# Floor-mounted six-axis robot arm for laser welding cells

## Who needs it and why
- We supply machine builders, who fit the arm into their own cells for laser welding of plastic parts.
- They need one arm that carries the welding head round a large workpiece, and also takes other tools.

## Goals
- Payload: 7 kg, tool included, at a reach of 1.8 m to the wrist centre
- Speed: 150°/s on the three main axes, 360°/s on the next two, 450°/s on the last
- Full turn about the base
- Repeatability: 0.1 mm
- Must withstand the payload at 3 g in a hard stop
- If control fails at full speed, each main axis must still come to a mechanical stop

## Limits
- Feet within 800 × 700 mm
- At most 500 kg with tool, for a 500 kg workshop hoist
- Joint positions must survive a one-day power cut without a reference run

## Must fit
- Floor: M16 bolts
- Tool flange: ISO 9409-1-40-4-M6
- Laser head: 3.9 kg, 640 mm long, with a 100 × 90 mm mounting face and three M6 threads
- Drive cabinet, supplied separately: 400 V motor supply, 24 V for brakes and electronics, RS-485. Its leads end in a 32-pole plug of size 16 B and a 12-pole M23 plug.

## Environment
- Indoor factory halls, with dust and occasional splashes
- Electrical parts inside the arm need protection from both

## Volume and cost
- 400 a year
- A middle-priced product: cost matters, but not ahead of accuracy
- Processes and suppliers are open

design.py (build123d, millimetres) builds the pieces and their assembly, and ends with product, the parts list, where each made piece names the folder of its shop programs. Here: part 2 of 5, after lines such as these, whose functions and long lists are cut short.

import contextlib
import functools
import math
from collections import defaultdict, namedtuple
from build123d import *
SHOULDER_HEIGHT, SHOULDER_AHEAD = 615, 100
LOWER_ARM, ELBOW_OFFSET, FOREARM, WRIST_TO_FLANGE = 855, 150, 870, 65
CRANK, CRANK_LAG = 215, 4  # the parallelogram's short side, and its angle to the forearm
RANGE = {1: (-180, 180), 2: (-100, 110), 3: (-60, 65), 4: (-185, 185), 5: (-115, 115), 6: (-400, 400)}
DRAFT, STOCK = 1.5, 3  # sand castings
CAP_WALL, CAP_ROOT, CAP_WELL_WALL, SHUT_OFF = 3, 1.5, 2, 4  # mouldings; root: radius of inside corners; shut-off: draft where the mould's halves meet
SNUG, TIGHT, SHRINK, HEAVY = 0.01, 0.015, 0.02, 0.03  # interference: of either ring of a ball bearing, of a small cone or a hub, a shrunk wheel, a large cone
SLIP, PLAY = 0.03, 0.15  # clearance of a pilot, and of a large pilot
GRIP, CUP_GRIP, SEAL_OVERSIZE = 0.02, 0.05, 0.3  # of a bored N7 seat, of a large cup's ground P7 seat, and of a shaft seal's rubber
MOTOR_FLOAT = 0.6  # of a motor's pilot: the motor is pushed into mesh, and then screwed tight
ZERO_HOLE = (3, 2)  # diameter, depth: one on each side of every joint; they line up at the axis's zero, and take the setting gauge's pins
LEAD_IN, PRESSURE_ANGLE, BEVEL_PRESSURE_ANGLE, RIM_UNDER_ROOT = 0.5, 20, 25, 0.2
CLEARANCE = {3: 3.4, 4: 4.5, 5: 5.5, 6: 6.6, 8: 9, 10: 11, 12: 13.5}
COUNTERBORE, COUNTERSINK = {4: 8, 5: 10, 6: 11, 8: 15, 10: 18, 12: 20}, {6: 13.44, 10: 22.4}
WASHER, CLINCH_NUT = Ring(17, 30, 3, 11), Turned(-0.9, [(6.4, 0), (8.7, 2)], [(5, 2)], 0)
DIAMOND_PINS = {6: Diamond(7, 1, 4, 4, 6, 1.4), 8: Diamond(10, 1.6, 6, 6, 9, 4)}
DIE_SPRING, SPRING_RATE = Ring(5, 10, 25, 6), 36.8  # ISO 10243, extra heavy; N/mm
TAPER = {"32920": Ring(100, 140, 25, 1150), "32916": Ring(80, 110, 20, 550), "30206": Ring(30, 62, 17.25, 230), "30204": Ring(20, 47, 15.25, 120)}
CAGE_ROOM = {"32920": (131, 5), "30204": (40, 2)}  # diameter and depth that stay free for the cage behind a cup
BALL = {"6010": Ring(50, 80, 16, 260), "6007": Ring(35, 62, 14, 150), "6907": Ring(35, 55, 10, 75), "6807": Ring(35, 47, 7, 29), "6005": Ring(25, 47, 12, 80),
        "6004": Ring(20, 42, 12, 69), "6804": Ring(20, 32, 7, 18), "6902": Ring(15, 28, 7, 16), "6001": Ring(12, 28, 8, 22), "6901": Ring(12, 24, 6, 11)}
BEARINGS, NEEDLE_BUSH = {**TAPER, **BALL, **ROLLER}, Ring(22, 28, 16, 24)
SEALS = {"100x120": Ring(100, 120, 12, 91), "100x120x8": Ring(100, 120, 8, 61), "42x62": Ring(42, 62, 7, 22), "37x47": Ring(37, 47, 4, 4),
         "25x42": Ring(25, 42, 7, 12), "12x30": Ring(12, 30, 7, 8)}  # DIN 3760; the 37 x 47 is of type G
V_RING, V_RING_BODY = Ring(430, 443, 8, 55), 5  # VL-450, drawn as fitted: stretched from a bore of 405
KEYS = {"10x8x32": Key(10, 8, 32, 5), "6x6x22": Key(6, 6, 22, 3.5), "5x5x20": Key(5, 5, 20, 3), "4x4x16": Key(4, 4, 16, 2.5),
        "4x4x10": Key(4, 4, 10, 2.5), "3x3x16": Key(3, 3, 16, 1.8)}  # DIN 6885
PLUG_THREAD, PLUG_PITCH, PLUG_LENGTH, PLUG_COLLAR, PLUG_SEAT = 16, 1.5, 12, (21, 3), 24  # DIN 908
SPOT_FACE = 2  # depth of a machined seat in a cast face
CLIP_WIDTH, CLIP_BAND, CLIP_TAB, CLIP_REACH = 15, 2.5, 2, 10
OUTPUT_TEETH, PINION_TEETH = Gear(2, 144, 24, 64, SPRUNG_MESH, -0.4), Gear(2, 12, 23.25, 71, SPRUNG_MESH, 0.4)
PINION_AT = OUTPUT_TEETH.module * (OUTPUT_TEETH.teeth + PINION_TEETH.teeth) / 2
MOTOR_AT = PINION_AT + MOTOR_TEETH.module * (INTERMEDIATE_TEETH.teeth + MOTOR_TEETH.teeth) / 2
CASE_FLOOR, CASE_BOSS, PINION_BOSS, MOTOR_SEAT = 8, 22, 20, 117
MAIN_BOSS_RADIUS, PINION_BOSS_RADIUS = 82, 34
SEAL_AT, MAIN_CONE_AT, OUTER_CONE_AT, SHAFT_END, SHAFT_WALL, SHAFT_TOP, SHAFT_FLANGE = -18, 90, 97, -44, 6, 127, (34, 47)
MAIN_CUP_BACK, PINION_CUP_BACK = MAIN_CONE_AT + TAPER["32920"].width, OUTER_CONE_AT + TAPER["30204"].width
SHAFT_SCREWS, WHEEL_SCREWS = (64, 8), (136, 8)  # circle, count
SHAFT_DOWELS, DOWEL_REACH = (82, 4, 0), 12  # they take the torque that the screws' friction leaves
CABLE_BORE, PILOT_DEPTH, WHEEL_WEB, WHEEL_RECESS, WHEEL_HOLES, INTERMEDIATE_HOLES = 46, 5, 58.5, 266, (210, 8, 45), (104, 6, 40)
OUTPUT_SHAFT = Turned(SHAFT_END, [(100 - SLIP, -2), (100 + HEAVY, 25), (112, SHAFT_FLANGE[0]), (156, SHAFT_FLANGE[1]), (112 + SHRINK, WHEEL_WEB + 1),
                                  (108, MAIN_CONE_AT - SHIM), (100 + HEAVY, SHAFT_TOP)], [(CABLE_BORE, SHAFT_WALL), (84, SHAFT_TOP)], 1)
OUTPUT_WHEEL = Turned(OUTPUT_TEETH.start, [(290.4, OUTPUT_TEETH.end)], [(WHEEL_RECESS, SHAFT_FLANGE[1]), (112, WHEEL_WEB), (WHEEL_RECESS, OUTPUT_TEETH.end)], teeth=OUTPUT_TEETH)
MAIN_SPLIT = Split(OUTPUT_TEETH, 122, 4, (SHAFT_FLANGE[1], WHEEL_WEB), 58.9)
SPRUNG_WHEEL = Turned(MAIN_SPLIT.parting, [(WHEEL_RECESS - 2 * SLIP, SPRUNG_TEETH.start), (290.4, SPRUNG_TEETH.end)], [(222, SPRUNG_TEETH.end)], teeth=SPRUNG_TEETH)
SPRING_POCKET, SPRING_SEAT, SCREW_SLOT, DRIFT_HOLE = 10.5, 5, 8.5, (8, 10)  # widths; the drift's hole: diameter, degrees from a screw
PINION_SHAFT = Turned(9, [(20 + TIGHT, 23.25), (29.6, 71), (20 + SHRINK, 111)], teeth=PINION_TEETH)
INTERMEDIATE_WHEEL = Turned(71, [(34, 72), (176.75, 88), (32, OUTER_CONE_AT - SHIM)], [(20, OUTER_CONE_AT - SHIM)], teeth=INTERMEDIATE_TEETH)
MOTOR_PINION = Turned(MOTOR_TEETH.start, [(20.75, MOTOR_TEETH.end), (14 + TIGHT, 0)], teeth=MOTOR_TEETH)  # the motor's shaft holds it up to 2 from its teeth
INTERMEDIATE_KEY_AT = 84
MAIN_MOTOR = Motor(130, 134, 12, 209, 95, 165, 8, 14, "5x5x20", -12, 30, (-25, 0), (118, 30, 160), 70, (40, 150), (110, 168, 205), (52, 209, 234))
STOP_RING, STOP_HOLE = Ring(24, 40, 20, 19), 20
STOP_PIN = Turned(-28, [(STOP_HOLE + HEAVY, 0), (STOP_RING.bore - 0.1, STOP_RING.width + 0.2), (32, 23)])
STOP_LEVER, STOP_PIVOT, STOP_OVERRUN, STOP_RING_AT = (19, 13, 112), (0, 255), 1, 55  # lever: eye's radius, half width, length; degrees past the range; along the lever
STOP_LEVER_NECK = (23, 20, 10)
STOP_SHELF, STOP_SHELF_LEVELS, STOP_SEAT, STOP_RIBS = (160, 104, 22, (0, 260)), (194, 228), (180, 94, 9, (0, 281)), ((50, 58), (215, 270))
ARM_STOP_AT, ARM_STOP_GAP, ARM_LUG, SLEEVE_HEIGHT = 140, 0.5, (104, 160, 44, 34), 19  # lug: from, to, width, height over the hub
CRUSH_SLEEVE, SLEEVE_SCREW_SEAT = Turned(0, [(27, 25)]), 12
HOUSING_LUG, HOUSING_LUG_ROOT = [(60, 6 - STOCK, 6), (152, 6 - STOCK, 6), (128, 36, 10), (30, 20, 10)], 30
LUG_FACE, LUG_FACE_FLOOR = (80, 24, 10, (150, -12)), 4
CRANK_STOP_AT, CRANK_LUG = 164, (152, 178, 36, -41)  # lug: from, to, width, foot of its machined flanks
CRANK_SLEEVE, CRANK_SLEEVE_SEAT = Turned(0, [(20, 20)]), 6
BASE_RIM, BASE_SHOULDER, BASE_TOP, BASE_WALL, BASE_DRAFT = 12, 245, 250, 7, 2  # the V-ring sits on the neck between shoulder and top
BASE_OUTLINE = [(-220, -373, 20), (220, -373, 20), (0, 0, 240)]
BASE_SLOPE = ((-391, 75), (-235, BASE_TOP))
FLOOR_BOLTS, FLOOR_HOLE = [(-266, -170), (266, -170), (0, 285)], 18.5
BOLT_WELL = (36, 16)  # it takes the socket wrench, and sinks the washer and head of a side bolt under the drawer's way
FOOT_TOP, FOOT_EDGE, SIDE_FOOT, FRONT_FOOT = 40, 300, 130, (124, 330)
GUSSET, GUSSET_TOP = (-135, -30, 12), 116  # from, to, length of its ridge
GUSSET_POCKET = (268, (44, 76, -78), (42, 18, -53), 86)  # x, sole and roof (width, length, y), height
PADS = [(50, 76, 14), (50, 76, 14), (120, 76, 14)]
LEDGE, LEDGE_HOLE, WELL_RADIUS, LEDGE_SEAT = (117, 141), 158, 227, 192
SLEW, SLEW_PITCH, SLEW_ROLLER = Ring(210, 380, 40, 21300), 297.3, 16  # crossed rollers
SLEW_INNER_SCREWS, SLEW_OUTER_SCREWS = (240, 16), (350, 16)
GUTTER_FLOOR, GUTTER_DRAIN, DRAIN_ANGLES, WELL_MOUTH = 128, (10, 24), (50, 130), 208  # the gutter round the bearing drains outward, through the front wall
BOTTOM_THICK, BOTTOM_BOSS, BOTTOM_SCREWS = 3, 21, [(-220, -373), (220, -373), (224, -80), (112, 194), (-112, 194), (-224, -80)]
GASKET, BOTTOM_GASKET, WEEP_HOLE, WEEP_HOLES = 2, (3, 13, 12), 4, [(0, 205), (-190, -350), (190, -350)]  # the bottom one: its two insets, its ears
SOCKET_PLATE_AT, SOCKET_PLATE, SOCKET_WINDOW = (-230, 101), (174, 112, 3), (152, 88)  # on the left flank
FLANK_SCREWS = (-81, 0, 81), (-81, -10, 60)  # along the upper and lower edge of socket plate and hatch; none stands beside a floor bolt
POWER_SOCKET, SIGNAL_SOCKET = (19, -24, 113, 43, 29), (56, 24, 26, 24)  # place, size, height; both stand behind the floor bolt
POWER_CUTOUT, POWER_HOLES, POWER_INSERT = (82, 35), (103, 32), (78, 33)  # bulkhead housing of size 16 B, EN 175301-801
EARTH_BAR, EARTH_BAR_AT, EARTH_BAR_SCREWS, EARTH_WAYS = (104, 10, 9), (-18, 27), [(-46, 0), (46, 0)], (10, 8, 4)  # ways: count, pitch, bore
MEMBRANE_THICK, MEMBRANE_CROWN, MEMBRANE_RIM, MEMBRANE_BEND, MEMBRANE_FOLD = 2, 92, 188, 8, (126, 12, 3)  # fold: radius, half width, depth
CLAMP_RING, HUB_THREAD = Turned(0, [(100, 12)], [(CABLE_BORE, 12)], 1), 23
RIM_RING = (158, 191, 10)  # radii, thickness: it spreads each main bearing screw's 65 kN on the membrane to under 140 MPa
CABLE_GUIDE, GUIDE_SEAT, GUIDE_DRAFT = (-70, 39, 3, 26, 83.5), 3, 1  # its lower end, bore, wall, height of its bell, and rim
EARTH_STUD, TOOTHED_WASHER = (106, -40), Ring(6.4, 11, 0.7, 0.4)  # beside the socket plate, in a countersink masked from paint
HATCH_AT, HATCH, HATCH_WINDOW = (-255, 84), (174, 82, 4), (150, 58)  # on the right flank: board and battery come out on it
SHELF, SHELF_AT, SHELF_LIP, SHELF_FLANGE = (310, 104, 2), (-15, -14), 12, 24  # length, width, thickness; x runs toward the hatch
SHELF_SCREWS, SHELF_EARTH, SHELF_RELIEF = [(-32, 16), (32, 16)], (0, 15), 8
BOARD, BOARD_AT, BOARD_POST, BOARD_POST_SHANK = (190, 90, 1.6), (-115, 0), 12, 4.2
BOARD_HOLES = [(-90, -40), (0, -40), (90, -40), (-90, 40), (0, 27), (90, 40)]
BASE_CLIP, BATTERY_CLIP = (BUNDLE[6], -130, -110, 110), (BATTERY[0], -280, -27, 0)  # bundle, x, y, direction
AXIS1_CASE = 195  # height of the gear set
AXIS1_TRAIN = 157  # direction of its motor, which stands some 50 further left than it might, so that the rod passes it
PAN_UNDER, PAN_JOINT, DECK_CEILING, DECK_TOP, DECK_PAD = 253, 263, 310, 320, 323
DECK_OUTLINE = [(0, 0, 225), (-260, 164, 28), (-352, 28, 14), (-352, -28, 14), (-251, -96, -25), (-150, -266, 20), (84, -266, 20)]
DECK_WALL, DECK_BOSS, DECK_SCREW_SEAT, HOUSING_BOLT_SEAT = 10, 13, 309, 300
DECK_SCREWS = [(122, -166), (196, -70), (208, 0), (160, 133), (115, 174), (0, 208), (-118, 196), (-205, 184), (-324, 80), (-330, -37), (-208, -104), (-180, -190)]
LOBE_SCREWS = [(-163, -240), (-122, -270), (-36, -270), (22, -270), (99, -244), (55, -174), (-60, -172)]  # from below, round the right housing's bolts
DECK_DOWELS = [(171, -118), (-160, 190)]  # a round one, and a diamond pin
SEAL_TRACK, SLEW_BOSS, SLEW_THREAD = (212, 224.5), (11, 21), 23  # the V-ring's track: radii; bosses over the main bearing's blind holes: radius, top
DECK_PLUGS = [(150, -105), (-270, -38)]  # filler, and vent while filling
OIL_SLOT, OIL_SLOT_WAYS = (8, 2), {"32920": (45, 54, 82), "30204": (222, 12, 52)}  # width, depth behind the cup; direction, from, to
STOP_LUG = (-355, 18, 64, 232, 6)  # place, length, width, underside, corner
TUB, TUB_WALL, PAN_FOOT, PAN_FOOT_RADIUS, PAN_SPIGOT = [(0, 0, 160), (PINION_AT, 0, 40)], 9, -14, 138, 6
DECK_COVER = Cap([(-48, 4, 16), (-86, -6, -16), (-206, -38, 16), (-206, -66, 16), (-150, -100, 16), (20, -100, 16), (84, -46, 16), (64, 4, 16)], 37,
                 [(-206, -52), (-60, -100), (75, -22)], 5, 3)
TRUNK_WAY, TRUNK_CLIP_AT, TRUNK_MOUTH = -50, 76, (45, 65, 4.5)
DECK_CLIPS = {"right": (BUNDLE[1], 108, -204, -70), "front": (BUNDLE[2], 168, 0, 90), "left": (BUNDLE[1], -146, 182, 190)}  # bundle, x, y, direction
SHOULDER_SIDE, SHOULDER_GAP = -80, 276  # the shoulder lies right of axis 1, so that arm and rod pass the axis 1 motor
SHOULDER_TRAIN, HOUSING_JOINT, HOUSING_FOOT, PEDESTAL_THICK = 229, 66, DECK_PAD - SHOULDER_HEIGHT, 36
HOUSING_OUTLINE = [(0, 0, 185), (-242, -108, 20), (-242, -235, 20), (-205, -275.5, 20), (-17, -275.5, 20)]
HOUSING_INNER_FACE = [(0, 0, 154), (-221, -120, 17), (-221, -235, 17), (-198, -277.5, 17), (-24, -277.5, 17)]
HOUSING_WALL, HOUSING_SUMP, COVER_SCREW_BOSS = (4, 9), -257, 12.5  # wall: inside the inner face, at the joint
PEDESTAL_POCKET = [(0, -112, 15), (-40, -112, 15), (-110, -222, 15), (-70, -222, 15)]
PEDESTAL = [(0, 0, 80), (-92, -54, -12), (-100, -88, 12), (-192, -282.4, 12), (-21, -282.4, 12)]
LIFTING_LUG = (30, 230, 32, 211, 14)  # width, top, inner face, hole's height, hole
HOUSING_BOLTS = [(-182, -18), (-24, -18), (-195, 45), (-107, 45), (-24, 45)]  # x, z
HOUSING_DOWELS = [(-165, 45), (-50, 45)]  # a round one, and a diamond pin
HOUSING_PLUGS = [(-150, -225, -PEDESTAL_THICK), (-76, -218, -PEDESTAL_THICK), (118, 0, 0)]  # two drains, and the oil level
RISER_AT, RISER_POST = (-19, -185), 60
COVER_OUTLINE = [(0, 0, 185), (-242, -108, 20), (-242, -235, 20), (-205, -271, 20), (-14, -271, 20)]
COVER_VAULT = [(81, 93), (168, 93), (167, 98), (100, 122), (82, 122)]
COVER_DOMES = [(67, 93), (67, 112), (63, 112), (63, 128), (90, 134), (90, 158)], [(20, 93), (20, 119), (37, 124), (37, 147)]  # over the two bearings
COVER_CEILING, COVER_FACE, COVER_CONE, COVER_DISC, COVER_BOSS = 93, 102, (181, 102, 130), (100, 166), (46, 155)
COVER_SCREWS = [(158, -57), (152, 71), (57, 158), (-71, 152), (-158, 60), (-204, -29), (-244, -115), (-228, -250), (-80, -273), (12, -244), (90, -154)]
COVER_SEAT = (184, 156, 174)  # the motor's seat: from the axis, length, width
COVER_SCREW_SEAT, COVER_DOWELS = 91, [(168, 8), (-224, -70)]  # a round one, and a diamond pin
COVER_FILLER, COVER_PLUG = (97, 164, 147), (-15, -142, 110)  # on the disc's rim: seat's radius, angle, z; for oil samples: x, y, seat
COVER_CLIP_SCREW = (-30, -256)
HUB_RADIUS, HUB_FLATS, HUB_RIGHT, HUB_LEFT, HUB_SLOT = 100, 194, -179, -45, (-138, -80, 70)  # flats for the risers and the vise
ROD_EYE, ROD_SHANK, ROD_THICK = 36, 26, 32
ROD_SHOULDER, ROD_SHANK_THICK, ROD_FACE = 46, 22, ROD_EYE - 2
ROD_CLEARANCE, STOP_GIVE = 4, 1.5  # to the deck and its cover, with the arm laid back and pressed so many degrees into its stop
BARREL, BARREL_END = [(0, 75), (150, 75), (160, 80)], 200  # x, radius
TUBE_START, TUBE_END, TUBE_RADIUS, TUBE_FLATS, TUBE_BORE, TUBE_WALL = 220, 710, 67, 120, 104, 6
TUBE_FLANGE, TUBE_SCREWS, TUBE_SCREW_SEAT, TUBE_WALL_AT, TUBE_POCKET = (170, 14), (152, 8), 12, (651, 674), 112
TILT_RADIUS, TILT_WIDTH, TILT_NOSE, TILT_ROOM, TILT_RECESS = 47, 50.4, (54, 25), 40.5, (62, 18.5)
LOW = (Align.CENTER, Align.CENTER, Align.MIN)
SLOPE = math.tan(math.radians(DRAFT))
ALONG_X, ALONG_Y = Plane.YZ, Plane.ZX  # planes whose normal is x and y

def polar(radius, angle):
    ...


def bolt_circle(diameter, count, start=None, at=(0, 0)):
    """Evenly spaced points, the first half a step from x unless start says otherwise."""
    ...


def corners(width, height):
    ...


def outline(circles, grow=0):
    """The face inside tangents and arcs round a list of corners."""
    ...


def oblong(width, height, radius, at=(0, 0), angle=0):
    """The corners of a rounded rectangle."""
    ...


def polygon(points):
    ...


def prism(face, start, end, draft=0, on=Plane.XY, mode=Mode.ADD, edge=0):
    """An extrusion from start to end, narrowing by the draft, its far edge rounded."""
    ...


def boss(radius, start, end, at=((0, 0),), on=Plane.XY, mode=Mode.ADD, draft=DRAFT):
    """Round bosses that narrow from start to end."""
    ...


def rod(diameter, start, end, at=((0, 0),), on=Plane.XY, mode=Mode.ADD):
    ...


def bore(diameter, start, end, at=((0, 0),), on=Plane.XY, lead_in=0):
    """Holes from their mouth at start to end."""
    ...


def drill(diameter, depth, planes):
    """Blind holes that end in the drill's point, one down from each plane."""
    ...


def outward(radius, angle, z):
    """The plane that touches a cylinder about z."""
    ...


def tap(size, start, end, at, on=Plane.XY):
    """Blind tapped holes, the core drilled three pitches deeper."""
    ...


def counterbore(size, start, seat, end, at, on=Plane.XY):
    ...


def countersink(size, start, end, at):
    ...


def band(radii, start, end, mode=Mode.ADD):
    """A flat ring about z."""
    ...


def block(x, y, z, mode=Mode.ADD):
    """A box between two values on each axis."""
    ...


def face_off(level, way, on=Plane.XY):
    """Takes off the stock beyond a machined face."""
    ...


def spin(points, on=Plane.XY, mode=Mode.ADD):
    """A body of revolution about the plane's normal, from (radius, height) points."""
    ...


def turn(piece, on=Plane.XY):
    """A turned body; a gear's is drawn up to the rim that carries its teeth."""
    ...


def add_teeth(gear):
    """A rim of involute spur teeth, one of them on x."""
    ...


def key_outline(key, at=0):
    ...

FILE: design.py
def keyseat(diameter, size, at):
    """The seat of a parallel key in a shaft along z, on its x side."""
    prism(key_outline(KEYS[size], at), diameter / 2 - KEYS[size].depth, diameter / 2 + 0.1, on=ALONG_X, mode=Mode.SUBTRACT)


def keyway_top(diameter, size):
    return diameter / 2 + KEYS[size].height - KEYS[size].depth + 0.3


def keyway(diameter, size, start, end):
    block((0, keyway_top(diameter, size)), (-KEYS[size].width / 2, KEYS[size].width / 2), (start, end), Mode.SUBTRACT)


def clip_screw(bundle):
    """Where the screw of a P-clip stands, seen from under the middle of its bundle, which runs along x."""
    return Pos(0, bundle / 2 + CLIP_REACH)


def clip_hole(bundle, x=0, y=0, angle=0):
    spot = (Pos(x, y) * Rot(0, 0, angle) * clip_screw(bundle)).position
    return spot.X, spot.Y


def bearing_seat(number):
    outside = BEARINGS[number].outside
    return outside - (SNUG if number in BALL else GRIP if outside < 100 else CUP_GRIP)


def motor_screws(motor, at=(0, 0), angle=0):
    return bolt_circle(motor.circle, 4, angle + 45, at)


def cage_rooms(main_back, pinion_back, way, angle, on):
    """Recesses behind the two cups on one side of a main gear set."""
    for number, back, spot in (("32920", main_back, (0, 0)), ("30204", pinion_back, polar(PINION_AT, angle))):
        diameter, depth = CAGE_ROOM[number]
        bore(diameter, back, back + way * depth, [spot], on)


def inner_seats(angle, on=Plane.XY, through=-PEDESTAL_THICK):
    """Seats of the seal and of the two inner bearings of a main gear set."""
    bore(bearing_seat("32920"), CASE_BOSS, 0, on=on, lead_in=1)
    bore(bearing_seat("30204"), PINION_BOSS, CASE_FLOOR, [polar(PINION_AT, angle)], on, LEAD_IN)
    cage_rooms(0, CASE_FLOOR, -1, angle, on)
    bore(SEALS["100x120"].outside, -CAGE_ROOM["32920"][1], through, on=on, lead_in=LEAD_IN)


def outer_seats(angle, on=Plane.XY):
    """Seats of the two outer bearings and of the motor of a main gear set. The motor's screw holes are blind, as they lie outside its O-ring."""
    motor = polar(MOTOR_AT, angle)
    bore(bearing_seat("32920"), COVER_CEILING, MAIN_CUP_BACK, on=on, lead_in=1)
    bore(bearing_seat("30204"), COVER_CEILING, PINION_CUP_BACK, [polar(PINION_AT, angle)], on, LEAD_IN)
    bore(MAIN_MOTOR.pilot + MOTOR_FLOAT, MOTOR_SEAT, COVER_CEILING, [motor], on, LEAD_IN)
    tap(MAIN_MOTOR.screw, MOTOR_SEAT, MOTOR_SEAT - 15, motor_screws(MAIN_MOTOR, motor, angle), on)


# Zero holes. Axis 1: base and pan; 2: right housing and arm; 3: left housing and crank; 4: barrel and spindle; 5: fork and tilt housing; 6: its nose and the flange.
ZERO = {"base": [outward(232.2, 130, BASE_SHOULDER - 8)], "pan": [outward(224.8, 40, PAN_UNDER + 5)], "housing": [outward(79.3, 0, 10 - PEDESTAL_THICK)],
        "arm": [Plane((HUB_FLATS / 2, HUB_RIGHT + 10, 0), z_dir=(1, 0, 0))], "crank": [outward(58.3, 180 + CRANK_LAG, 10)],
        "barrel": [Plane((BARREL_END - 8, 0, BARREL[-1][1]))], "spindle": [outward(TUBE_FLANGE[0] / 2, 90, TUBE_START - 8)], "fork": [Plane((0, 33, 55.2))],
        "tilt": [Plane((0, 18, TILT_RADIUS)), Plane(Rot(0, 29, 0) * Pos(27, 0, TILT_RADIUS))], "flange": [outward(25, 180, WRIST_TO_FLANGE - 5)]}


# ======================================================================================================================
# Base
# ======================================================================================================================
def flank(side, y, height):
    """A plane on the base's left (-1) or right (1) flank."""
    foot = Pos(side * BASE_OUTLINE[2][2], y, BASE_RIM) * Rot(0, -side * BASE_DRAFT, 0)
    return Plane(foot * Plane((0, 0, height - BASE_RIM), x_dir=(0, side, 0), z_dir=(side, 0, 0)).location)


SOCKET_PLANE, HATCH_PLANE = flank(-1, *SOCKET_PLATE_AT), flank(1, *HATCH_AT)
SOCKET_PLATE_SCREWS, HATCH_SCREWS = ([(x, side * (height / 2 - 6)) for x in row for side in (-1, 1)] for row, (_, height, _) in zip(FLANK_SCREWS, (SOCKET_PLATE, HATCH)))
DRAINS = [outward(BASE_OUTLINE[2][2], angle, GUTTER_FLOOR + GUTTER_DRAIN[0] / 2 - 1) for angle in DRAIN_ANGLES]


def stop_swing():
    """The angle to which the lug's corner has swung the stop lever where axis 1 ends."""
    place, length, width, _, corner = STOP_LUG
    arm = Vector(width / 2 - corner, corner - place - length / 2).rotate(Axis.Z, -STOP_OVERRUN) - Vector(STOP_PIVOT)
    return round(math.degrees(math.atan2(arm.X, arm.Y) + math.asin((STOP_LEVER[1] + corner) / arm.length)))


def stop_posts():
    x, y, _ = Vector(STOP_LEVER[1] + STOP_RING.outside / 2, STOP_RING_AT).rotate(Axis.Z, -stop_swing()) + Vector(STOP_PIVOT)
    return [(x, y), (-x, y)]


def cut_back_slope(inset=0):
    (y0, z0), (y1, z1) = BASE_SLOPE
    run, rise = y1 - y0, z1 - z0
    drop = inset * math.hypot(run, rise) / run
    prism(polygon([(y0 - run, z0 - rise - drop), (y1 + run, z1 + rise - drop), (y0 - run, z1 + rise)]), -FOOT_EDGE, FOOT_EDGE, on=ALONG_X, mode=Mode.SUBTRACT)


@functools.cache
def base_casting():
    """A drum with a sloping back, on three feet, with a shelf in front for the axis 1 stop."""
    with BuildPart() as casting:
        prism(outline(BASE_OUTLINE), BASE_RIM, BASE_SHOULDER, BASE_DRAFT)
        boss(V_RING.outside / 2, BASE_SHOULDER, BASE_TOP)
        cut_back_slope()
        for x, y in FLOOR_BOLTS[:2]:
            middle = math.copysign(FOOT_EDGE - 45, x)
            prism(outline(oblong(90, SIDE_FOOT, 16, (middle, y))), BASE_RIM, FOOT_TOP, BASE_DRAFT, edge=3)
            sole = oblong(84, GUSSET[1] - GUSSET[0], 4, (middle, sum(GUSSET[:2]) / 2))
            ridge = oblong(76, GUSSET[2], 4, (middle, GUSSET[1] - GUSSET[2]))
            loft([Pos(0, 0, BASE_RIM) * outline(sole), Pos(0, 0, GUSSET_TOP) * outline(ridge)], ruled=True)
        prism(outline(oblong(FRONT_FOOT[0], 130, 16, (0, FRONT_FOOT[1] - 65))), BASE_RIM, FOOT_TOP, BASE_DRAFT, edge=3)
        for spot, pad in zip(FLOOR_BOLTS, PADS):
            prism(outline(oblong(*pad, spot)), BASE_RIM, -STOCK, BASE_DRAFT)
        prism(outline(oblong(*STOP_SHELF)), STOP_SHELF_LEVELS[0], STOP_SHELF_LEVELS[1] + STOCK, BASE_DRAFT)
        for side in (-1, 1):
            block([side * x for x in STOP_RIBS[0]], STOP_RIBS[1], (BASE_RIM, STOP_SHELF_LEVELS[0]))
    return casting.part


def base_core():
    """The room under the main bearing's ledge; the well over it, with a centring collar and an oil gutter; and the two windows."""
    collar, (x, *pocket, roof) = SLEW.outside / 2, GUSSET_POCKET
    with BuildPart() as core:
        prism(outline(BASE_OUTLINE, -BASE_WALL), BASE_RIM, BASE_SHOULDER - BASE_WALL, BASE_DRAFT)
        cut_back_slope(BASE_WALL)
        prism(outline(oblong(600, 360, 5, (0, 90))), BASE_TOP, LEDGE[0] - STOCK, DRAFT, mode=Mode.SUBTRACT)
        boss(WELL_RADIUS + 11, BASE_TOP, LEDGE[0] - STOCK, mode=Mode.SUBTRACT)
        boss(BOTTOM_BOSS, BASE_TOP, BASE_RIM, BOTTOM_SCREWS, mode=Mode.SUBTRACT)
        for side in (-1, 1):
            loft([Pos(0, 0, z) * outline(oblong(width, length, 6, (side * x, y))) for z, (width, length, y) in zip((BASE_RIM, roof), pocket)], ruled=True)
        spin([(0, LEDGE[0] - STOCK), (LEDGE_HOLE, LEDGE[0] - STOCK), (LEDGE_HOLE + 1, LEDGE[1] + STOCK), (collar - STOCK, LEDGE[1] + STOCK),
              (collar - STOCK, LEDGE[1] + 8), (collar + 8, LEDGE[1] + 8), (collar + 11, GUTTER_FLOOR), (WELL_RADIUS - 4, GUTTER_FLOOR), (WELL_RADIUS, GUTTER_FLOOR + 4),
              (WELL_RADIUS, BASE_SHOULDER - 14), (WELL_MOUTH, BASE_SHOULDER - 4), (WELL_MOUTH, BASE_TOP), (0, BASE_TOP)])
        prism(outline(oblong(*SOCKET_WINDOW, 10)), 1, -BASE_WALL - 1, on=SOCKET_PLANE)
        prism(outline(oblong(*HATCH_WINDOW, 6)), 1, -BASE_WALL - 1, on=HATCH_PLANE)
    return core.part


def make_base():
    with BuildPart() as base:
        add(base_casting())
        add(base_core(), mode=Mode.SUBTRACT)
        band((V_RING.bore / 2, V_RING.outside / 2 + 1), BASE_SHOULDER, BASE_TOP, Mode.SUBTRACT)
        face_off(0, -1)
        bore(SLEW.outside + PLAY, LEDGE[1] + 8, LEDGE[1])
        bore(2 * LEDGE_SEAT, LEDGE[0] - STOCK, LEDGE[0])
        bore(CLEARANCE[12], *LEDGE, bolt_circle(*SLEW_OUTER_SCREWS))
        drill(*GUTTER_DRAIN, DRAINS)
        prism(outline(oblong(*STOP_SEAT)), STOP_SHELF_LEVELS[1], BASE_TOP, mode=Mode.SUBTRACT)
        bore(STOP_HOLE, *STOP_SHELF_LEVELS[::-1], [STOP_PIVOT, *stop_posts()])
        drill(*ZERO_HOLE, ZERO["base"])
        bore(FLOOR_HOLE, FOOT_TOP, 0, FLOOR_BOLTS)
        bore(BOLT_WELL[0], FOOT_TOP, FOOT_TOP - BOLT_WELL[1], FLOOR_BOLTS[:2])
        tap(5, BASE_RIM, BASE_RIM + 12, BOTTOM_SCREWS)
        bore(4, 1, -BASE_WALL - 1, SOCKET_PLATE_SCREWS, SOCKET_PLANE)
        bore(6, 0, -BASE_WALL - 1, [EARTH_STUD], SOCKET_PLANE, (COUNTERSINK[6] - 6) / 2)
        bore(4, 1, -BASE_WALL - 1, HATCH_SCREWS, HATCH_PLANE)
    return base.part


def stop_lever_outline():
    eye, half, length = STOP_LEVER
    x, y, neck = STOP_LEVER_NECK
    return [(0, 0, eye), (x, y, -neck), (0, length, half), (-x, y, -neck)]


def make_stop_lever():
    with BuildPart() as lever:
        prism(outline(stop_lever_outline()), 0, STOP_RING.width)
        bore(STOP_RING.bore, 0, STOP_RING.width)
    return lever.part


def make_stop_pin():
    return turned_piece(STOP_PIN)


BOARD_POSTS = [(BOARD_AT[0] + x, BOARD_AT[1] + y) for x, y in BOARD_HOLES]


def make_bottom_plate():
    with BuildPart() as plate:
        prism(outline(BASE_OUTLINE, -BOTTOM_GASKET[0]), 0, BOTTOM_THICK)
        bore(WEEP_HOLE, 0, BOTTOM_THICK, WEEP_HOLES)
        bore(CLEARANCE[5], 0, BOTTOM_THICK, BOTTOM_SCREWS)
        bore(CLINCH_NUT.outside[0][0], 0, BOTTOM_THICK, [clip_hole(*BASE_CLIP)])
    return plate.part


def make_bottom_gasket():
    outer, inner, ear = BOTTOM_GASKET
    with BuildPart() as gasket:
        prism(outline(BASE_OUTLINE, -outer), 0, GASKET)
        prism(outline(BASE_OUTLINE, -inner), 0, GASKET, mode=Mode.SUBTRACT)
        rod(2 * ear, 0, GASKET, BOTTOM_SCREWS)
        bore(CLEARANCE[5], 0, GASKET, BOTTOM_SCREWS)
    return gasket.part


def window_gasket(cover, window, spots):
    with BuildPart() as gasket:
        prism(outline(oblong(*cover[:2], 5)), 0, GASKET)
        prism(outline(oblong(*window, 3)), 0, GASKET, mode=Mode.SUBTRACT)
        bore(CLEARANCE[4], 0, GASKET, spots)
    return gasket.part


def make_hatch_gasket():
    return window_gasket(HATCH, HATCH_WINDOW, HATCH_SCREWS)


def make_socket_gasket():
    return window_gasket(SOCKET_PLATE, SOCKET_WINDOW, SOCKET_PLATE_SCREWS)


def make_hatch():
    with BuildPart() as hatch:
        prism(outline(oblong(*HATCH[:2], 5)), 0, HATCH[2])
        bore(CLEARANCE[4], 0, HATCH[2], HATCH_SCREWS)
        bore(4, 0, HATCH[2], [(SHELF_AT[0] + x, SHELF_AT[1] + y) for x, y in SHELF_SCREWS])
        bore(6, 0, HATCH[2], [SHELF_EARTH], Plane((*SHELF_AT, 0)))
    return hatch.part


def bent_leg(length, thick):
    """The section of a right-angled bend, its inner radius one thickness, and of the leg that rises from it."""
    with BuildSketch(mode=Mode.PRIVATE) as section:
        with BuildLine():
            JernArc((0, 0), (1, 0), 2 * thick, 90)
            Polyline((2 * thick, 2 * thick), (2 * thick, length), (thick, length), (thick, 2 * thick))
            JernArc((thick, 2 * thick), (0, -1), thick, -90)
            Line((0, thick), (0, 0))
        make_face()
    return section.sketch.face()


def make_board_shelf():
    """A channel with its lips down, and a flange that is screwed to the hatch."""
    length, width, thick = SHELF
    half = width / 2 - 2 * thick
    with BuildPart() as shelf:
        block((-length, -2 * thick), (-half, half), (0, thick))
        prism(bent_leg(SHELF_FLANGE, thick), -half, half, on=Plane.XZ.shift_origin((-2 * thick, 0, 0)))
        for side in (-1, 1):
            prism(bent_leg(SHELF_LIP, thick), side * SHELF_RELIEF, side * length, on=Plane((0, side * half, thick), x_dir=(0, side, 0), z_dir=(-side, 0, 0)))
        bore(CLEARANCE[4], 0, -thick, SHELF_SCREWS, ALONG_X)
        bore(CLEARANCE[6], 0, -thick, [SHELF_EARTH], ALONG_X)
        bore(BOARD_POST_SHANK, 0, thick, BOARD_POSTS)
        bore(CLINCH_NUT.outside[0][0], 0, thick, [clip_hole(*BATTERY_CLIP)])
    return shelf.part


def make_socket_plate():
    with BuildPart() as plate:
        prism(outline(oblong(*SOCKET_PLATE[:2], 5)), 0, SOCKET_PLATE[2])
        bore(CLEARANCE[4], 0, SOCKET_PLATE[2], SOCKET_PLATE_SCREWS)
        prism(outline(oblong(*POWER_CUTOUT, 3, POWER_SOCKET[:2])), 0, SOCKET_PLATE[2], mode=Mode.SUBTRACT)
        bore(20, 0, SOCKET_PLATE[2], [SIGNAL_SOCKET[:2]])
        bore(3, 0, SOCKET_PLATE[2], SIGNAL_SOCKET_SCREWS)
        bore(4, 0, SOCKET_PLATE[2], POWER_SOCKET_SCREWS)
        bore(CLEARANCE[5], 0, SOCKET_PLATE[2], EARTH_BAR_SCREWS, Plane((*EARTH_BAR_AT, 0)))
    return plate.part


POWER_SOCKET_SCREWS = [(POWER_SOCKET[0] + x, POWER_SOCKET[1] + y) for x, y in corners(*POWER_HOLES)]
SIGNAL_SOCKET_SCREWS = [(SIGNAL_SOCKET[0] + x, SIGNAL_SOCKET[1] + y) for x, y in corners(24, 24)]
MEMBRANE_HEIGHT = AXIS1_CASE + SHAFT_END - LEDGE[0]


def membrane_faces():
    """The membrane's upper and lower face, from the axis to the rim: crown, wall, and brim with its fold."""
    fold, half, depth = MEMBRANE_FOLD
    with BuildLine(Plane.XZ, mode=Mode.PRIVATE) as line:
        FilletPolyline((0, MEMBRANE_HEIGHT), (MEMBRANE_CROWN, MEMBRANE_HEIGHT), (MEMBRANE_CROWN + 5, 0), (fold - half, 0), (fold, -depth), (fold + half, 0),
                       (MEMBRANE_RIM, 0), radius=MEMBRANE_BEND)
    offsets = [line.wire().offset_2d(MEMBRANE_THICK, side=side, closed=False) for side in (Side.LEFT, Side.RIGHT)]
    return line.wire(), min(offsets, key=lambda wire: wire.bounding_box().max.Z)


def make_membrane():
    """Ties the axis 1 output shaft to the base: stiff in torsion, soft in tilt. Of mild steel, as spring steel can't be spun."""
    upper, lower = membrane_faces()
    ends = [Edge.make_line(upper @ t, upper @ t - Vector(0, 0, MEMBRANE_THICK)) for t in (0, 1)]
    section = Face(Wire.combine([upper, lower, *ends], 1e-4)[0])
    with BuildPart() as membrane:
        revolve(section, Axis.Z)
        bore(CABLE_BORE + 2, 0, MEMBRANE_HEIGHT)
        bore(CLEARANCE[10], 0, MEMBRANE_HEIGHT, bolt_circle(*SHAFT_SCREWS))
        bore(8, 0, MEMBRANE_HEIGHT, bolt_circle(*SHAFT_DOWELS))
        bore(CLEARANCE[12], -MEMBRANE_THICK, 0, bolt_circle(*SLEW_OUTER_SCREWS))
    return membrane.part


def make_clamp_ring():
    (_, thick), = CLAMP_RING.outside
    with BuildPart() as ring:
        turn(CLAMP_RING)
        bore(CLEARANCE[10], 0, thick, bolt_circle(*SHAFT_SCREWS))
        bore(8, 0, thick, bolt_circle(*SHAFT_DOWELS))
    return ring.part


def make_rim_ring():
    inside, outside, thick = RIM_RING
    with BuildPart() as ring:
        rod(2 * outside, 0, thick)
        bore(2 * inside, 0, thick)
        bore(CLEARANCE[12], 0, thick, bolt_circle(*SLEW_OUTER_SCREWS))
    return ring.part


def make_cable_guide():
    """Lines the axis 1 shaft and the clamp ring, and opens in a bell at the deck, so that the harness rubs on no steel edge."""
    end, inside, wall, bell, rim = CABLE_GUIDE
    slope, seat, grip = math.tan(math.radians(GUIDE_DRAFT)), (CABLE_BORE + 0.1) / 2, SHAFT_WALL - GUIDE_SEAT
    waist, throat = end + wall, SHAFT_TOP - bell
    r = inside / 2 + (throat - waist) * slope
    with BuildPart() as guide:
        with BuildSketch(Plane.XZ):
            with BuildLine():
                TangentArc((r, throat), (rim / 2 - wall, SHAFT_TOP), tangent=(slope, 1))
                Polyline((rim / 2 - wall, SHAFT_TOP), (rim / 2, SHAFT_TOP), (rim / 2, SHAFT_TOP - 2))
                TangentArc((r + wall, throat), (rim / 2, SHAFT_TOP - 2), tangent=(slope, 1))
                Polyline((r + wall, throat), (r + wall - (throat - SHAFT_WALL) * slope, SHAFT_WALL), (seat, SHAFT_WALL), (seat, grip), (seat - (grip - end) * slope, end),
                         (inside / 2 + 1, end))
                TangentArc((inside / 2, waist), (inside / 2 + 1, end), tangent=(slope, -1))
                Line((inside / 2, waist), (r, throat))
            make_face()
        revolve(axis=Axis.Z)
    return guide.part


def make_measuring_board():
    """Reads the six resolvers, keeps their turn counts on its battery, and counts the hours on that to call for a new one; lacquered against damp after its test."""
    with BuildPart() as board:
        Box(*BOARD, align=LOW)
        bore(3.2, 0, BOARD[2], BOARD_HOLES)
    return board.part

# ======================================================================================================================
# Gear set of axes 1 to 3: 140/14 x 144/12 = 120 to 1
# ======================================================================================================================
def flanged_shaft():
    with BuildPart() as shaft:
        turn(OUTPUT_SHAFT)
        bore(8, SHAFT_END, SHAFT_END + DOWEL_REACH + 1, bolt_circle(*SHAFT_DOWELS))
        bore(10, *SHAFT_FLANGE, bolt_circle(*WHEEL_SCREWS))
    return shaft.part


def make_output_shaft():
    with BuildPart() as shaft:
        add(flanged_shaft())
        bore(CLEARANCE[10], SHAFT_END, SHAFT_WALL, bolt_circle(*SHAFT_SCREWS))
    return shaft.part


def make_axis_1_shaft():
    """The output shaft with a tapped end: the membrane is screwed to it from below, after the closed gearbox has been set on the base."""
    with BuildPart() as shaft:
        add(flanged_shaft())
        tap(10, SHAFT_END, SHAFT_END + HUB_THREAD, bolt_circle(*SHAFT_SCREWS))
    return shaft.part


def sprung_lead(split):
    """The degrees by which the springs keep a sprung wheel's teeth ahead of its wheel's, with a film of oil on the flanks."""
    return math.degrees((split.teeth.backlash - SNUG) / (split.teeth.module * split.teeth.teeth / 2))


def wind_up(split):
    """One tooth, on the springs' circle."""
    return round(2 * math.pi * split.radius / split.teeth.teeth, 1)


def split_angles(split):
    """Springs and shoulder screws alternate between the lightening holes."""
    return [[(k + share) * 360 / split.count for k in range(split.count)] for share in (0.25, 0.75)]


def along_circle(split, angle, ahead, outside=0):
    return tuple(Vector(split.radius + outside, ahead).rotate(Axis.Z, angle))[:2]


def spring_pockets(split, sprung):
    """The slots that make the pockets of a wheel or of its sprung half: one for each spring, and one across each end, which leaves a flat seat. Then their top and floor."""
    side, lead, (near, far) = (-1, sprung_lead(split), split.web) if sprung else (1, 0, split.web[::-1])
    half, end = SPRING_POCKET / 2, (DIE_SPRING.width - SPRING_SEAT) / 2
    shapes = [[(0, way * (end - 3), half) for way in (-1, 1)]] + [[(way * half, y, SPRING_SEAT / 2) for way in (-1, 1)] for y in (-end, end)]
    slots = [[(*along_circle(split, angle - lead, y + side * wind_up(split) / 2, x), r) for x, y, r in shape] for angle in split_angles(split)[0] for shape in shapes]
    return slots, split.parting if sprung else split.web[1], split.parting + math.copysign(half, far - near)


def cut_slots(slots, start, end):
    for slot in slots:
        prism(outline(slot), start, end, mode=Mode.SUBTRACT)


def screw_slots(split):
    """They let the sprung wheel run ahead until its springs are slack."""
    return [[(*along_circle(split, angle, ahead), SCREW_SLOT / 2) for ahead in (-0.5, 0.5 + wind_up(split))] for angle in split_angles(split)[1]]


def shoulder_screws(split):
    return [polar(split.radius, angle) for angle in split_angles(split)[1]]


def cut_wheel_for_split(split):
    cut_slots(*spring_pockets(split, sprung=False))
    cut_slots(screw_slots(split), *split.web)


def sprung_wheel(blank, split, hole, holes):
    with BuildPart() as wheel:
        turn(blank)
        cut_slots(*spring_pockets(split, sprung=True))
        bore(6, blank.start, blank.bore[0][1], shoulder_screws(split))
        bore(hole, blank.start, blank.bore[0][1], holes)
        add_teeth(blank.teeth)
    return wheel.part


DRIFT_AT = [polar(MAIN_SPLIT.radius, split_angles(MAIN_SPLIT)[1][0] + DRIFT_HOLE[1])]


def make_output_wheel():
    with BuildPart() as wheel:
        turn(OUTPUT_WHEEL)
        bore(CLEARANCE[10], *MAIN_SPLIT.web, bolt_circle(*WHEEL_SCREWS))
        bore(WHEEL_HOLES[2], *MAIN_SPLIT.web, bolt_circle(*WHEEL_HOLES[:2], 0))
        bore(DRIFT_HOLE[0], *MAIN_SPLIT.web, DRIFT_AT)
        cut_wheel_for_split(MAIN_SPLIT)
        add_teeth(OUTPUT_TEETH)
    return wheel.part


def make_sprung_wheel():
    return sprung_wheel(SPRUNG_WHEEL, MAIN_SPLIT, DRIFT_HOLE[0], DRIFT_AT)


def toothed_shaft(blank, seat, key, key_at):
    with BuildPart() as shaft:
        turn(blank)
        keyseat(seat, key, key_at)
        add_teeth(blank.teeth)
    return shaft.part


def keyed_wheel(blank, key, holes=None, split=None):
    with BuildPart() as wheel:
        turn(blank)
        keyway(blank.bore[-1][0], key, blank.start, blank.bore[-1][1])
        if holes:
            bore(holes[2], blank.teeth.start, blank.teeth.end, bolt_circle(*holes[:2], 0 if split else None))
        if split:
            cut_wheel_for_split(split)
        add_teeth(blank.teeth)
    return wheel.part


def make_pinion_shaft():
    return toothed_shaft(PINION_SHAFT, 20, "6x6x22", INTERMEDIATE_KEY_AT)


def make_intermediate_wheel():
    return keyed_wheel(INTERMEDIATE_WHEEL, "6x6x22", INTERMEDIATE_HOLES)


def make_motor_pinion():
    return toothed_shaft(MOTOR_PINION, MAIN_MOTOR.bore, MAIN_MOTOR.key, MAIN_MOTOR.key_at)


# ======================================================================================================================
# Turning frame
# ======================================================================================================================
AXIS1_PLANE = Plane(Pos(0, 0, AXIS1_CASE) * Rot(0, 0, AXIS1_TRAIN))
SHOULDER_PLANES = {side: Plane((SHOULDER_AHEAD, SHOULDER_SIDE + side * SHOULDER_GAP / 2, SHOULDER_HEIGHT), x_dir=(1, 0, 0), z_dir=(0, -1, 0)) for side in (-1, 1)}
TRUNK_CLIP = (BASE_CLIP[0], *polar(TRUNK_CLIP_AT, TRUNK_WAY), TRUNK_WAY)


def on_deck(points):
    """Points of a shoulder housing's foot, for both housings, as the deck sees them."""
    return [(SHOULDER_AHEAD + x, SHOULDER_SIDE + side * (SHOULDER_GAP / 2 + z)) for side in (-1, 1) for x, z in points]


def cut_rod_trough(wall=0, floor=0, corner=0):
    """The room that the rod needs at the rear end of axis 2, for a piece that stands on a floor."""
    lowest = Pos(SHOULDER_AHEAD, 0, SHOULDER_HEIGHT - floor) * Rot(0, RANGE[2][0] - STOP_GIVE, 0) * Pos(-CRANK - ROD_SHANK - ROD_CLEARANCE - wall, 0)
    half, depth = ROD_SHANK_THICK / 2 + ROD_CLEARANCE + wall, 70
    top = half + 2 * SLOPE * depth
    section = [(corner, corner - half, corner), (depth, -top, 0), (depth, top, 0), (corner, half - corner, corner)]
    prism(outline(section), 0, LOWER_ARM, on=Plane(lowest), mode=Mode.SUBTRACT)


@functools.cache
def gear_pan_casting():
    """The floor of the axis 1 gearbox, which stands on the main bearing."""
    with BuildPart() as casting:
        prism(outline(DECK_OUTLINE), PAN_JOINT + STOCK, PAN_UNDER, DRAFT)
        prism(outline(oblong(*STOP_LUG[1:3], STOP_LUG[4], (STOP_LUG[0], 0))), PAN_UNDER, STOP_LUG[3], DRAFT, edge=2)
        prism(outline(TUB), PAN_UNDER - AXIS1_CASE, 0, DRAFT, AXIS1_PLANE, edge=4)
        spin([(SEAL_TRACK[0], PAN_UNDER), (SEAL_TRACK[0] + 1, PAN_UNDER - 2), (SEAL_TRACK[1] - 1, PAN_UNDER - 2), (SEAL_TRACK[1], PAN_UNDER)])
        boss(PAN_FOOT_RADIUS, 0, PAN_FOOT - STOCK, on=AXIS1_PLANE)
        boss(SLEW.bore / 2 + STOCK, PAN_FOOT - STOCK, PAN_FOOT - PAN_SPIGOT, on=AXIS1_PLANE)
    return casting.part


def gear_pan_core():
    with BuildPart() as core:
        prism(outline(TUB, -TUB_WALL), PAN_JOINT + STOCK - AXIS1_CASE, CASE_FLOOR, DRAFT, AXIS1_PLANE, edge=4)
        boss(MAIN_BOSS_RADIUS, CASE_FLOOR, CASE_BOSS, on=AXIS1_PLANE, mode=Mode.SUBTRACT)
        boss(PINION_BOSS_RADIUS, CASE_FLOOR, PINION_BOSS, [(PINION_AT, 0)], AXIS1_PLANE, Mode.SUBTRACT)
        boss(SLEW_BOSS[0], CASE_FLOOR, SLEW_BOSS[1], bolt_circle(*SLEW_INNER_SCREWS), AXIS1_PLANE, Mode.SUBTRACT)
        boss(SEALS["100x120"].outside / 2 - STOCK, CASE_BOSS, PAN_FOOT - PAN_SPIGOT, on=AXIS1_PLANE)
    return core.part


def make_gear_pan():
    with BuildPart() as pan:
        add(gear_pan_casting())
        add(gear_pan_core(), mode=Mode.SUBTRACT)
        face_off(PAN_JOINT, 1)
        spin([(SLEW.bore / 2, PAN_FOOT), (PAN_FOOT_RADIUS + 1, PAN_FOOT), (PAN_FOOT_RADIUS + 1, PAN_FOOT - 10), (SLEW.bore / 2, PAN_FOOT - 10)], AXIS1_PLANE, Mode.SUBTRACT)
        inner_seats(0, AXIS1_PLANE, PAN_FOOT - PAN_SPIGOT)
        tap(12, PAN_FOOT, PAN_FOOT + SLEW_THREAD, bolt_circle(*SLEW_INNER_SCREWS), AXIS1_PLANE)
        band(SEAL_TRACK, PAN_UNDER - STOCK, PAN_UNDER, Mode.SUBTRACT)
        countersink(10, PAN_UNDER, PAN_JOINT, LOBE_SCREWS)
        bore(8, PAN_JOINT, PAN_UNDER, DECK_SCREWS + DECK_DOWELS[:1])
        bore(DIAMOND_PINS[8].shank, PAN_JOINT, PAN_UNDER, DECK_DOWELS[1:])
        drill(*ZERO_HOLE, ZERO["pan"])
    return pan.part


def deck_pads(grow=0):
    """Under the two shoulder housings, and under the deck cover."""
    aside = SHOULDER_GAP / 2 + (HOUSING_JOINT - PEDESTAL_THICK) / 2 - 2
    return [outline(oblong(218, 98, 16, (SHOULDER_AHEAD - 110, SHOULDER_SIDE + side * aside)), grow) for side in (-1, 1)] + [outline(DECK_COVER.outline, 4 + grow)]


@functools.cache
def frame_casting():
    """The deck: lid of the axis 1 gearbox, with pads for the shoulder housings."""
    with BuildPart() as casting:
        prism(outline(DECK_OUTLINE), PAN_JOINT - STOCK, DECK_TOP, DRAFT, edge=3)
        for pad in deck_pads():
            prism(pad, DECK_TOP, DECK_PAD + STOCK, DRAFT)
        prism(outline(oblong(130, 130, 8, (MOTOR_AT, 0))), DECK_TOP - AXIS1_CASE, MOTOR_SEAT + STOCK, DRAFT, AXIS1_PLANE, Mode.SUBTRACT)
        cut_rod_trough()
    return casting.part


def frame_core():
    with BuildPart() as core:
        prism(outline(DECK_OUTLINE, -DECK_WALL), PAN_JOINT - STOCK, DECK_CEILING, DRAFT)
        cut_rod_trough(DECK_WALL)
        boss(DECK_BOSS, DECK_CEILING, PAN_JOINT - STOCK, DECK_SCREWS + LOBE_SCREWS + DECK_DOWELS, mode=Mode.SUBTRACT)
        boss(17, DECK_CEILING, HOUSING_BOLT_SEAT - 2, on_deck(HOUSING_BOLTS + HOUSING_DOWELS), mode=Mode.SUBTRACT)
        boss(MAIN_BOSS_RADIUS - 2, DECK_CEILING, AXIS1_CASE + COVER_CEILING, mode=Mode.SUBTRACT)
        for pad in (oblong(170, 170, 20, (MOTOR_AT, 0)), oblong(130, 2 * PINION_BOSS_RADIUS, 20, (130, 0))):
            prism(outline(pad), DECK_CEILING - AXIS1_CASE, COVER_CEILING, DRAFT, AXIS1_PLANE, Mode.SUBTRACT)
        boss(TAPER["32920"].outside / 2 - STOCK, COVER_CEILING, MAIN_CUP_BACK - STOCK, on=AXIS1_PLANE)
        boss(SEALS["100x120"].outside / 2 - STOCK, COVER_CEILING, DECK_PAD + STOCK - AXIS1_CASE, on=AXIS1_PLANE)
        boss(MAIN_MOTOR.pilot / 2 - STOCK, COVER_CEILING, MOTOR_SEAT + STOCK, [(MOTOR_AT, 0)], AXIS1_PLANE)
    return core.part


def oil_slots():
    """The outline and the floor of the slot at each upper bearing."""
    width, depth = OIL_SLOT
    cups = {"32920": (0, MAIN_CUP_BACK), "30204": (PINION_AT, PINION_CUP_BACK)}
    for number, (angle, *ends) in OIL_SLOT_WAYS.items():
        centre, back = cups[number]
        spots = [AXIS1_PLANE.from_local_coords(Vector(centre, 0) + polar(radius, angle)) for radius in ends]
        yield [(spot.X, spot.Y, width / 2) for spot in spots], AXIS1_CASE + back + depth


def make_turning_frame():
    with BuildPart() as frame:
        add(frame_casting())
        add(frame_core(), mode=Mode.SUBTRACT)
        face_off(PAN_JOINT, -1)
        face_off(DECK_PAD, 1)
        prism(outline(oblong(MAIN_MOTOR.flange + 2, MAIN_MOTOR.flange + 2, 10, (MOTOR_AT, 0))), DECK_PAD - AXIS1_CASE, MOTOR_SEAT, on=AXIS1_PLANE, mode=Mode.SUBTRACT)
        outer_seats(0, AXIS1_PLANE)
        cage_rooms(MAIN_CUP_BACK, PINION_CUP_BACK, 1, 0, AXIS1_PLANE)
        bore(SEALS["100x120x8"].outside, AXIS1_CASE + MAIN_CUP_BACK + CAGE_ROOM["32920"][1], DECK_PAD, lead_in=LEAD_IN)
        for slot, floor in oil_slots():
            prism(outline(slot), AXIS1_CASE + COVER_CEILING, floor, mode=Mode.SUBTRACT)
        counterbore(8, DECK_TOP, DECK_SCREW_SEAT, PAN_JOINT, DECK_SCREWS)
        tap(10, PAN_JOINT, PAN_JOINT + 22, LOBE_SCREWS)
        bore(8, PAN_JOINT, PAN_JOINT + 14, DECK_DOWELS)
        counterbore(12, AXIS1_CASE + COVER_CEILING, HOUSING_BOLT_SEAT, DECK_PAD, on_deck(HOUSING_BOLTS))
        bore(8, DECK_PAD, HOUSING_BOLT_SEAT - 2, on_deck(HOUSING_DOWELS))
        bore(5, DECK_TOP, DECK_CEILING, [clip_hole(*spot) for spot in DECK_CLIPS.values()])
        tap(5, DECK_PAD, DECK_PAD - 9, [clip_hole(*TRUNK_CLIP)] + DECK_COVER.screws)
        bore(PLUG_SEAT, DECK_TOP, DECK_TOP - 1, DECK_PLUGS)
        bore(PLUG_THREAD, DECK_TOP, DECK_CEILING, DECK_PLUGS)
    return frame.part


def cap_room(cap):
    with BuildPart() as room:
        prism(outline(cap.outline, -CAP_WALL), 0, cap.height - CAP_WALL, DRAFT, edge=CAP_ROOT)
    return room.part


def add_lean_room(cap):
    """A cap's room less the root radius: grown by that, it rounds the roots of whatever was cut from it."""
    inset = CAP_WALL + CAP_ROOT
    prism(outline(cap.outline, SLOPE - inset), -1, cap.height - inset, DRAFT)


def moulded_cap(cap, room=None):
    """A shell of even wall round its room, with a well for each screw."""
    well = COUNTERBORE[cap.size] / 2 + (cap.height - cap.seat) * SLOPE
    with BuildPart() as shell:
        prism(outline(cap.outline), 0, cap.height, DRAFT, edge=CAP_ROOT + CAP_WALL)
        add(room or cap_room(cap), mode=Mode.SUBTRACT)
        boss(well + CAP_WELL_WALL, cap.height - 1, 0, cap.screws)
        boss(well, cap.height, cap.seat, cap.screws, mode=Mode.SUBTRACT)
        bore(CLEARANCE[cap.size], cap.seat, 0, cap.screws)
    return shell.part


def cut_trunk_mouth():
    prism(outline(oblong(*TRUNK_MOUTH, polar(TRUNK_CLIP_AT + 30, TRUNK_WAY), TRUNK_WAY)), DECK_COVER.height, 0, SHUT_OFF, mode=Mode.SUBTRACT)


def deck_cover_room():
    with BuildPart() as room:
        add_lean_room(DECK_COVER)
        cut_rod_trough(CAP_WALL + CAP_ROOT, DECK_PAD, CAP_WALL + 2 * CAP_ROOT)
        offset(amount=CAP_ROOT)
    return room.part


def make_deck_cover():
    """Covers the cables where they leave the hollow shaft; its left edge steps down under the rod."""
    with BuildPart() as cover:
        add(moulded_cap(DECK_COVER, deck_cover_room()))
        cut_rod_trough(0, DECK_PAD, CAP_ROOT)
        cut_trunk_mouth()
    return cover.part


def at_stops(shape, ends, lug, sleeve):
    """An outline at each end of an axis, from the face that the arm's sleeve meets there."""
    face = lug[2] / 2 + sleeve.outside[0][1] + ARM_STOP_GAP
    return [[(*tuple(Vector(x, way * (face + y)).rotate(Axis.Z, 90 - end))[:2], r) for x, y, r in shape[::way]] for end, way in zip(ends, (1, -1))]


def at_arm_stops(shape):
    return at_stops(shape, RANGE[2], ARM_LUG, CRUSH_SLEEVE)


def at_crank_stops(shape):
    return at_stops(shape, [end - CRANK_LAG for end in RANGE[3]], CRANK_LUG, CRANK_SLEEVE)


@functools.cache
def housing_casting(stops):
    """A shoulder gear housing: bevelled toward the arm, on a pedestal, with a lifting lug; the right one has the stop lugs of axis 2."""
    width, top, start = LIFTING_LUG[:3]
    with BuildPart() as casting:
        loft([outline(HOUSING_INNER_FACE), Pos(0, 0, HOUSING_JOINT + STOCK) * outline(HOUSING_OUTLINE, 1)], ruled=True)
        prism(outline(PEDESTAL), 0, -PEDESTAL_THICK, DRAFT, edge=3)
        prism(outline(oblong(width + 2, 70, 4, (0, top - 34))), HOUSING_JOINT + STOCK, start, DRAFT)
        if stops:
            for lug in at_arm_stops(HOUSING_LUG):
                prism(outline(lug, 1), HOUSING_LUG_ROOT, -PEDESTAL_THICK, DRAFT)
    return casting.part


def housing_core():
    with BuildPart() as core:
        loft([Pos(0, 0, CASE_FLOOR) * outline(HOUSING_INNER_FACE, -HOUSING_WALL[0]), Pos(0, 0, HOUSING_JOINT + STOCK) * outline(HOUSING_OUTLINE, -HOUSING_WALL[1])], ruled=True)
        prism(outline(oblong(400, 100, 5, (-100, HOUSING_SUMP - 50))), CASE_FLOOR, HOUSING_JOINT + STOCK, DRAFT, mode=Mode.SUBTRACT)
        boss(COVER_SCREW_BOSS, CASE_FLOOR, HOUSING_JOINT + STOCK, COVER_SCREWS + COVER_DOWELS, mode=Mode.SUBTRACT)
        boss(MAIN_BOSS_RADIUS, CASE_FLOOR, CASE_BOSS, mode=Mode.SUBTRACT)
        boss(PINION_BOSS_RADIUS, CASE_FLOOR, PINION_BOSS, [polar(PINION_AT, SHOULDER_TRAIN)], mode=Mode.SUBTRACT)
        boss(SEALS["100x120"].outside / 2 - STOCK, CASE_BOSS, -PEDESTAL_THICK)
        prism(outline(PEDESTAL_POCKET), CASE_FLOOR, 12 - PEDESTAL_THICK, 2 * DRAFT, edge=4)
    return core.part


def shoulder_housing(stops):
    start, eye, hole = LIFTING_LUG[2:]
    foot = Plane.XZ.offset(-HOUSING_FOOT)
    with BuildPart() as housing:
        add(housing_casting(stops))
        add(housing_core(), mode=Mode.SUBTRACT)
        face_off(HOUSING_JOINT, 1)
        face_off(0, 1, foot)
        bore(hole, HOUSING_JOINT, start, [(0, eye)])
        inner_seats(SHOULDER_TRAIN)
        tap(8, HOUSING_JOINT, HOUSING_JOINT - 17, COVER_SCREWS)
        bore(8, HOUSING_JOINT, HOUSING_JOINT - 10, COVER_DOWELS[:1])
        bore(DIAMOND_PINS[8].shank, HOUSING_JOINT, HOUSING_JOINT - 10, COVER_DOWELS[1:])
        tap(12, 0, -25, HOUSING_BOLTS, foot)
        bore(8, 0, -14, HOUSING_DOWELS[:1], foot)
        bore(DIAMOND_PINS[8].shank, 0, -10, HOUSING_DOWELS[1:], foot)
        for x, y, z in HOUSING_PLUGS:
            bore(PLUG_SEAT, z, z + SPOT_FACE, [(x, y)])
            bore(PLUG_THREAD, z, CASE_FLOOR, [(x, y)])
        tap(5, -PEDESTAL_THICK, 10 - PEDESTAL_THICK, [RISER_AT])
        drill(*ZERO_HOLE, ZERO["housing"])
        if stops:
            for face in at_arm_stops(oblong(*LUG_FACE)):
                prism(outline(face), -PEDESTAL_THICK, -LUG_FACE_FLOOR, mode=Mode.SUBTRACT)
    return housing.part


def make_right_housing():
    return shoulder_housing(stops=True)


def make_left_housing():
    return mirror(shoulder_housing(stops=False), Plane.XY)


@functools.cache
def cover_casting():
    """A shoulder cover: rim band, cone and disc over the output bearing, boss over the pinion shaft, and motor pad."""
    pinion, motor = polar(PINION_AT, SHOULDER_TRAIN), polar(MOTOR_AT, SHOULDER_TRAIN)
    foot, neck, shoulder = COVER_CONE
    disc, top = COVER_DISC
    with BuildPart() as casting:
        prism(outline(COVER_OUTLINE), HOUSING_JOINT - STOCK, COVER_FACE, DRAFT, edge=2)
        spin([(0, COVER_FACE), (foot, COVER_FACE), (neck, shoulder), (disc, shoulder + 2), (disc - 1, top - 3), (disc - 4, top), (0, top)])
        boss(COVER_BOSS[0] + 1, COVER_FACE, COVER_BOSS[1], [pinion])
        prism(outline(oblong(MAIN_MOTOR.flange, MAIN_MOTOR.flange, 10, motor, SHOULDER_TRAIN)), COVER_FACE, MOTOR_SEAT + STOCK, DRAFT)
    return casting.part


def cover_core():
    pinion, motor, shoulder = polar(PINION_AT, SHOULDER_TRAIN), polar(MOTOR_AT, SHOULDER_TRAIN), COVER_CONE[2]
    with BuildPart() as vault:
        spin(COVER_VAULT)
        boss(PINION_BOSS_RADIUS, shoulder, COVER_CEILING, [pinion], mode=Mode.SUBTRACT)
        boss(19, shoulder, COVER_CEILING, [COVER_PLUG[:2]], mode=Mode.SUBTRACT)
        for dome, spot in zip(COVER_DOMES, ((0, 0), pinion)):
            spin([(0, dome[0][1]), *dome, (0, dome[-1][1])], Plane((*spot, 0)))
        prism(outline(oblong(40, 100, 1, polar(COVER_SEAT[0] + 13, SHOULDER_TRAIN), SHOULDER_TRAIN)), shoulder - 12, COVER_BOSS[1], mode=Mode.SUBTRACT)
    with BuildPart() as core:
        prism(outline(COVER_OUTLINE, -HOUSING_WALL[1]), HOUSING_JOINT - STOCK, COVER_CEILING, DRAFT)
        add(vault.part)
        boss(COVER_SCREW_BOSS + 1, shoulder, HOUSING_JOINT - STOCK, COVER_SCREWS + COVER_DOWELS, mode=Mode.SUBTRACT)
        boss(10, COVER_CEILING, COVER_CEILING - 8, [COVER_CLIP_SCREW], mode=Mode.SUBTRACT)
        boss(MAIN_MOTOR.pilot / 2 - STOCK, COVER_CEILING, MOTOR_SEAT + STOCK, [motor])
    return core.part


@functools.cache
def make_right_cover():
    with BuildPart() as cover:
        add(cover_casting())
        add(cover_core(), mode=Mode.SUBTRACT)
        face_off(HOUSING_JOINT, -1)
        seat = oblong(*COVER_SEAT[1:], 10, polar(COVER_SEAT[0] + COVER_SEAT[1] / 2, SHOULDER_TRAIN), SHOULDER_TRAIN)
        prism(outline(seat), COVER_DISC[1], MOTOR_SEAT, mode=Mode.SUBTRACT)
        outer_seats(SHOULDER_TRAIN)
        counterbore(8, COVER_CONE[2], COVER_SCREW_SEAT, HOUSING_JOINT, COVER_SCREWS)
        bore(8, HOUSING_JOINT, HOUSING_JOINT + 14, COVER_DOWELS)
        for seat, depth in ((Plane(COVER_PLUG), COVER_PLUG[2] - COVER_CEILING), (outward(*COVER_FILLER), PLUG_LENGTH)):
            bore(PLUG_SEAT, PLUG_SEAT, 0, on=seat)
            bore(PLUG_THREAD, 0, -depth, on=seat)
        tap(5, COVER_FACE, COVER_FACE - 10, [COVER_CLIP_SCREW])
    return cover.part


def make_left_cover():
    return mirror(make_right_cover(), Plane.XY)
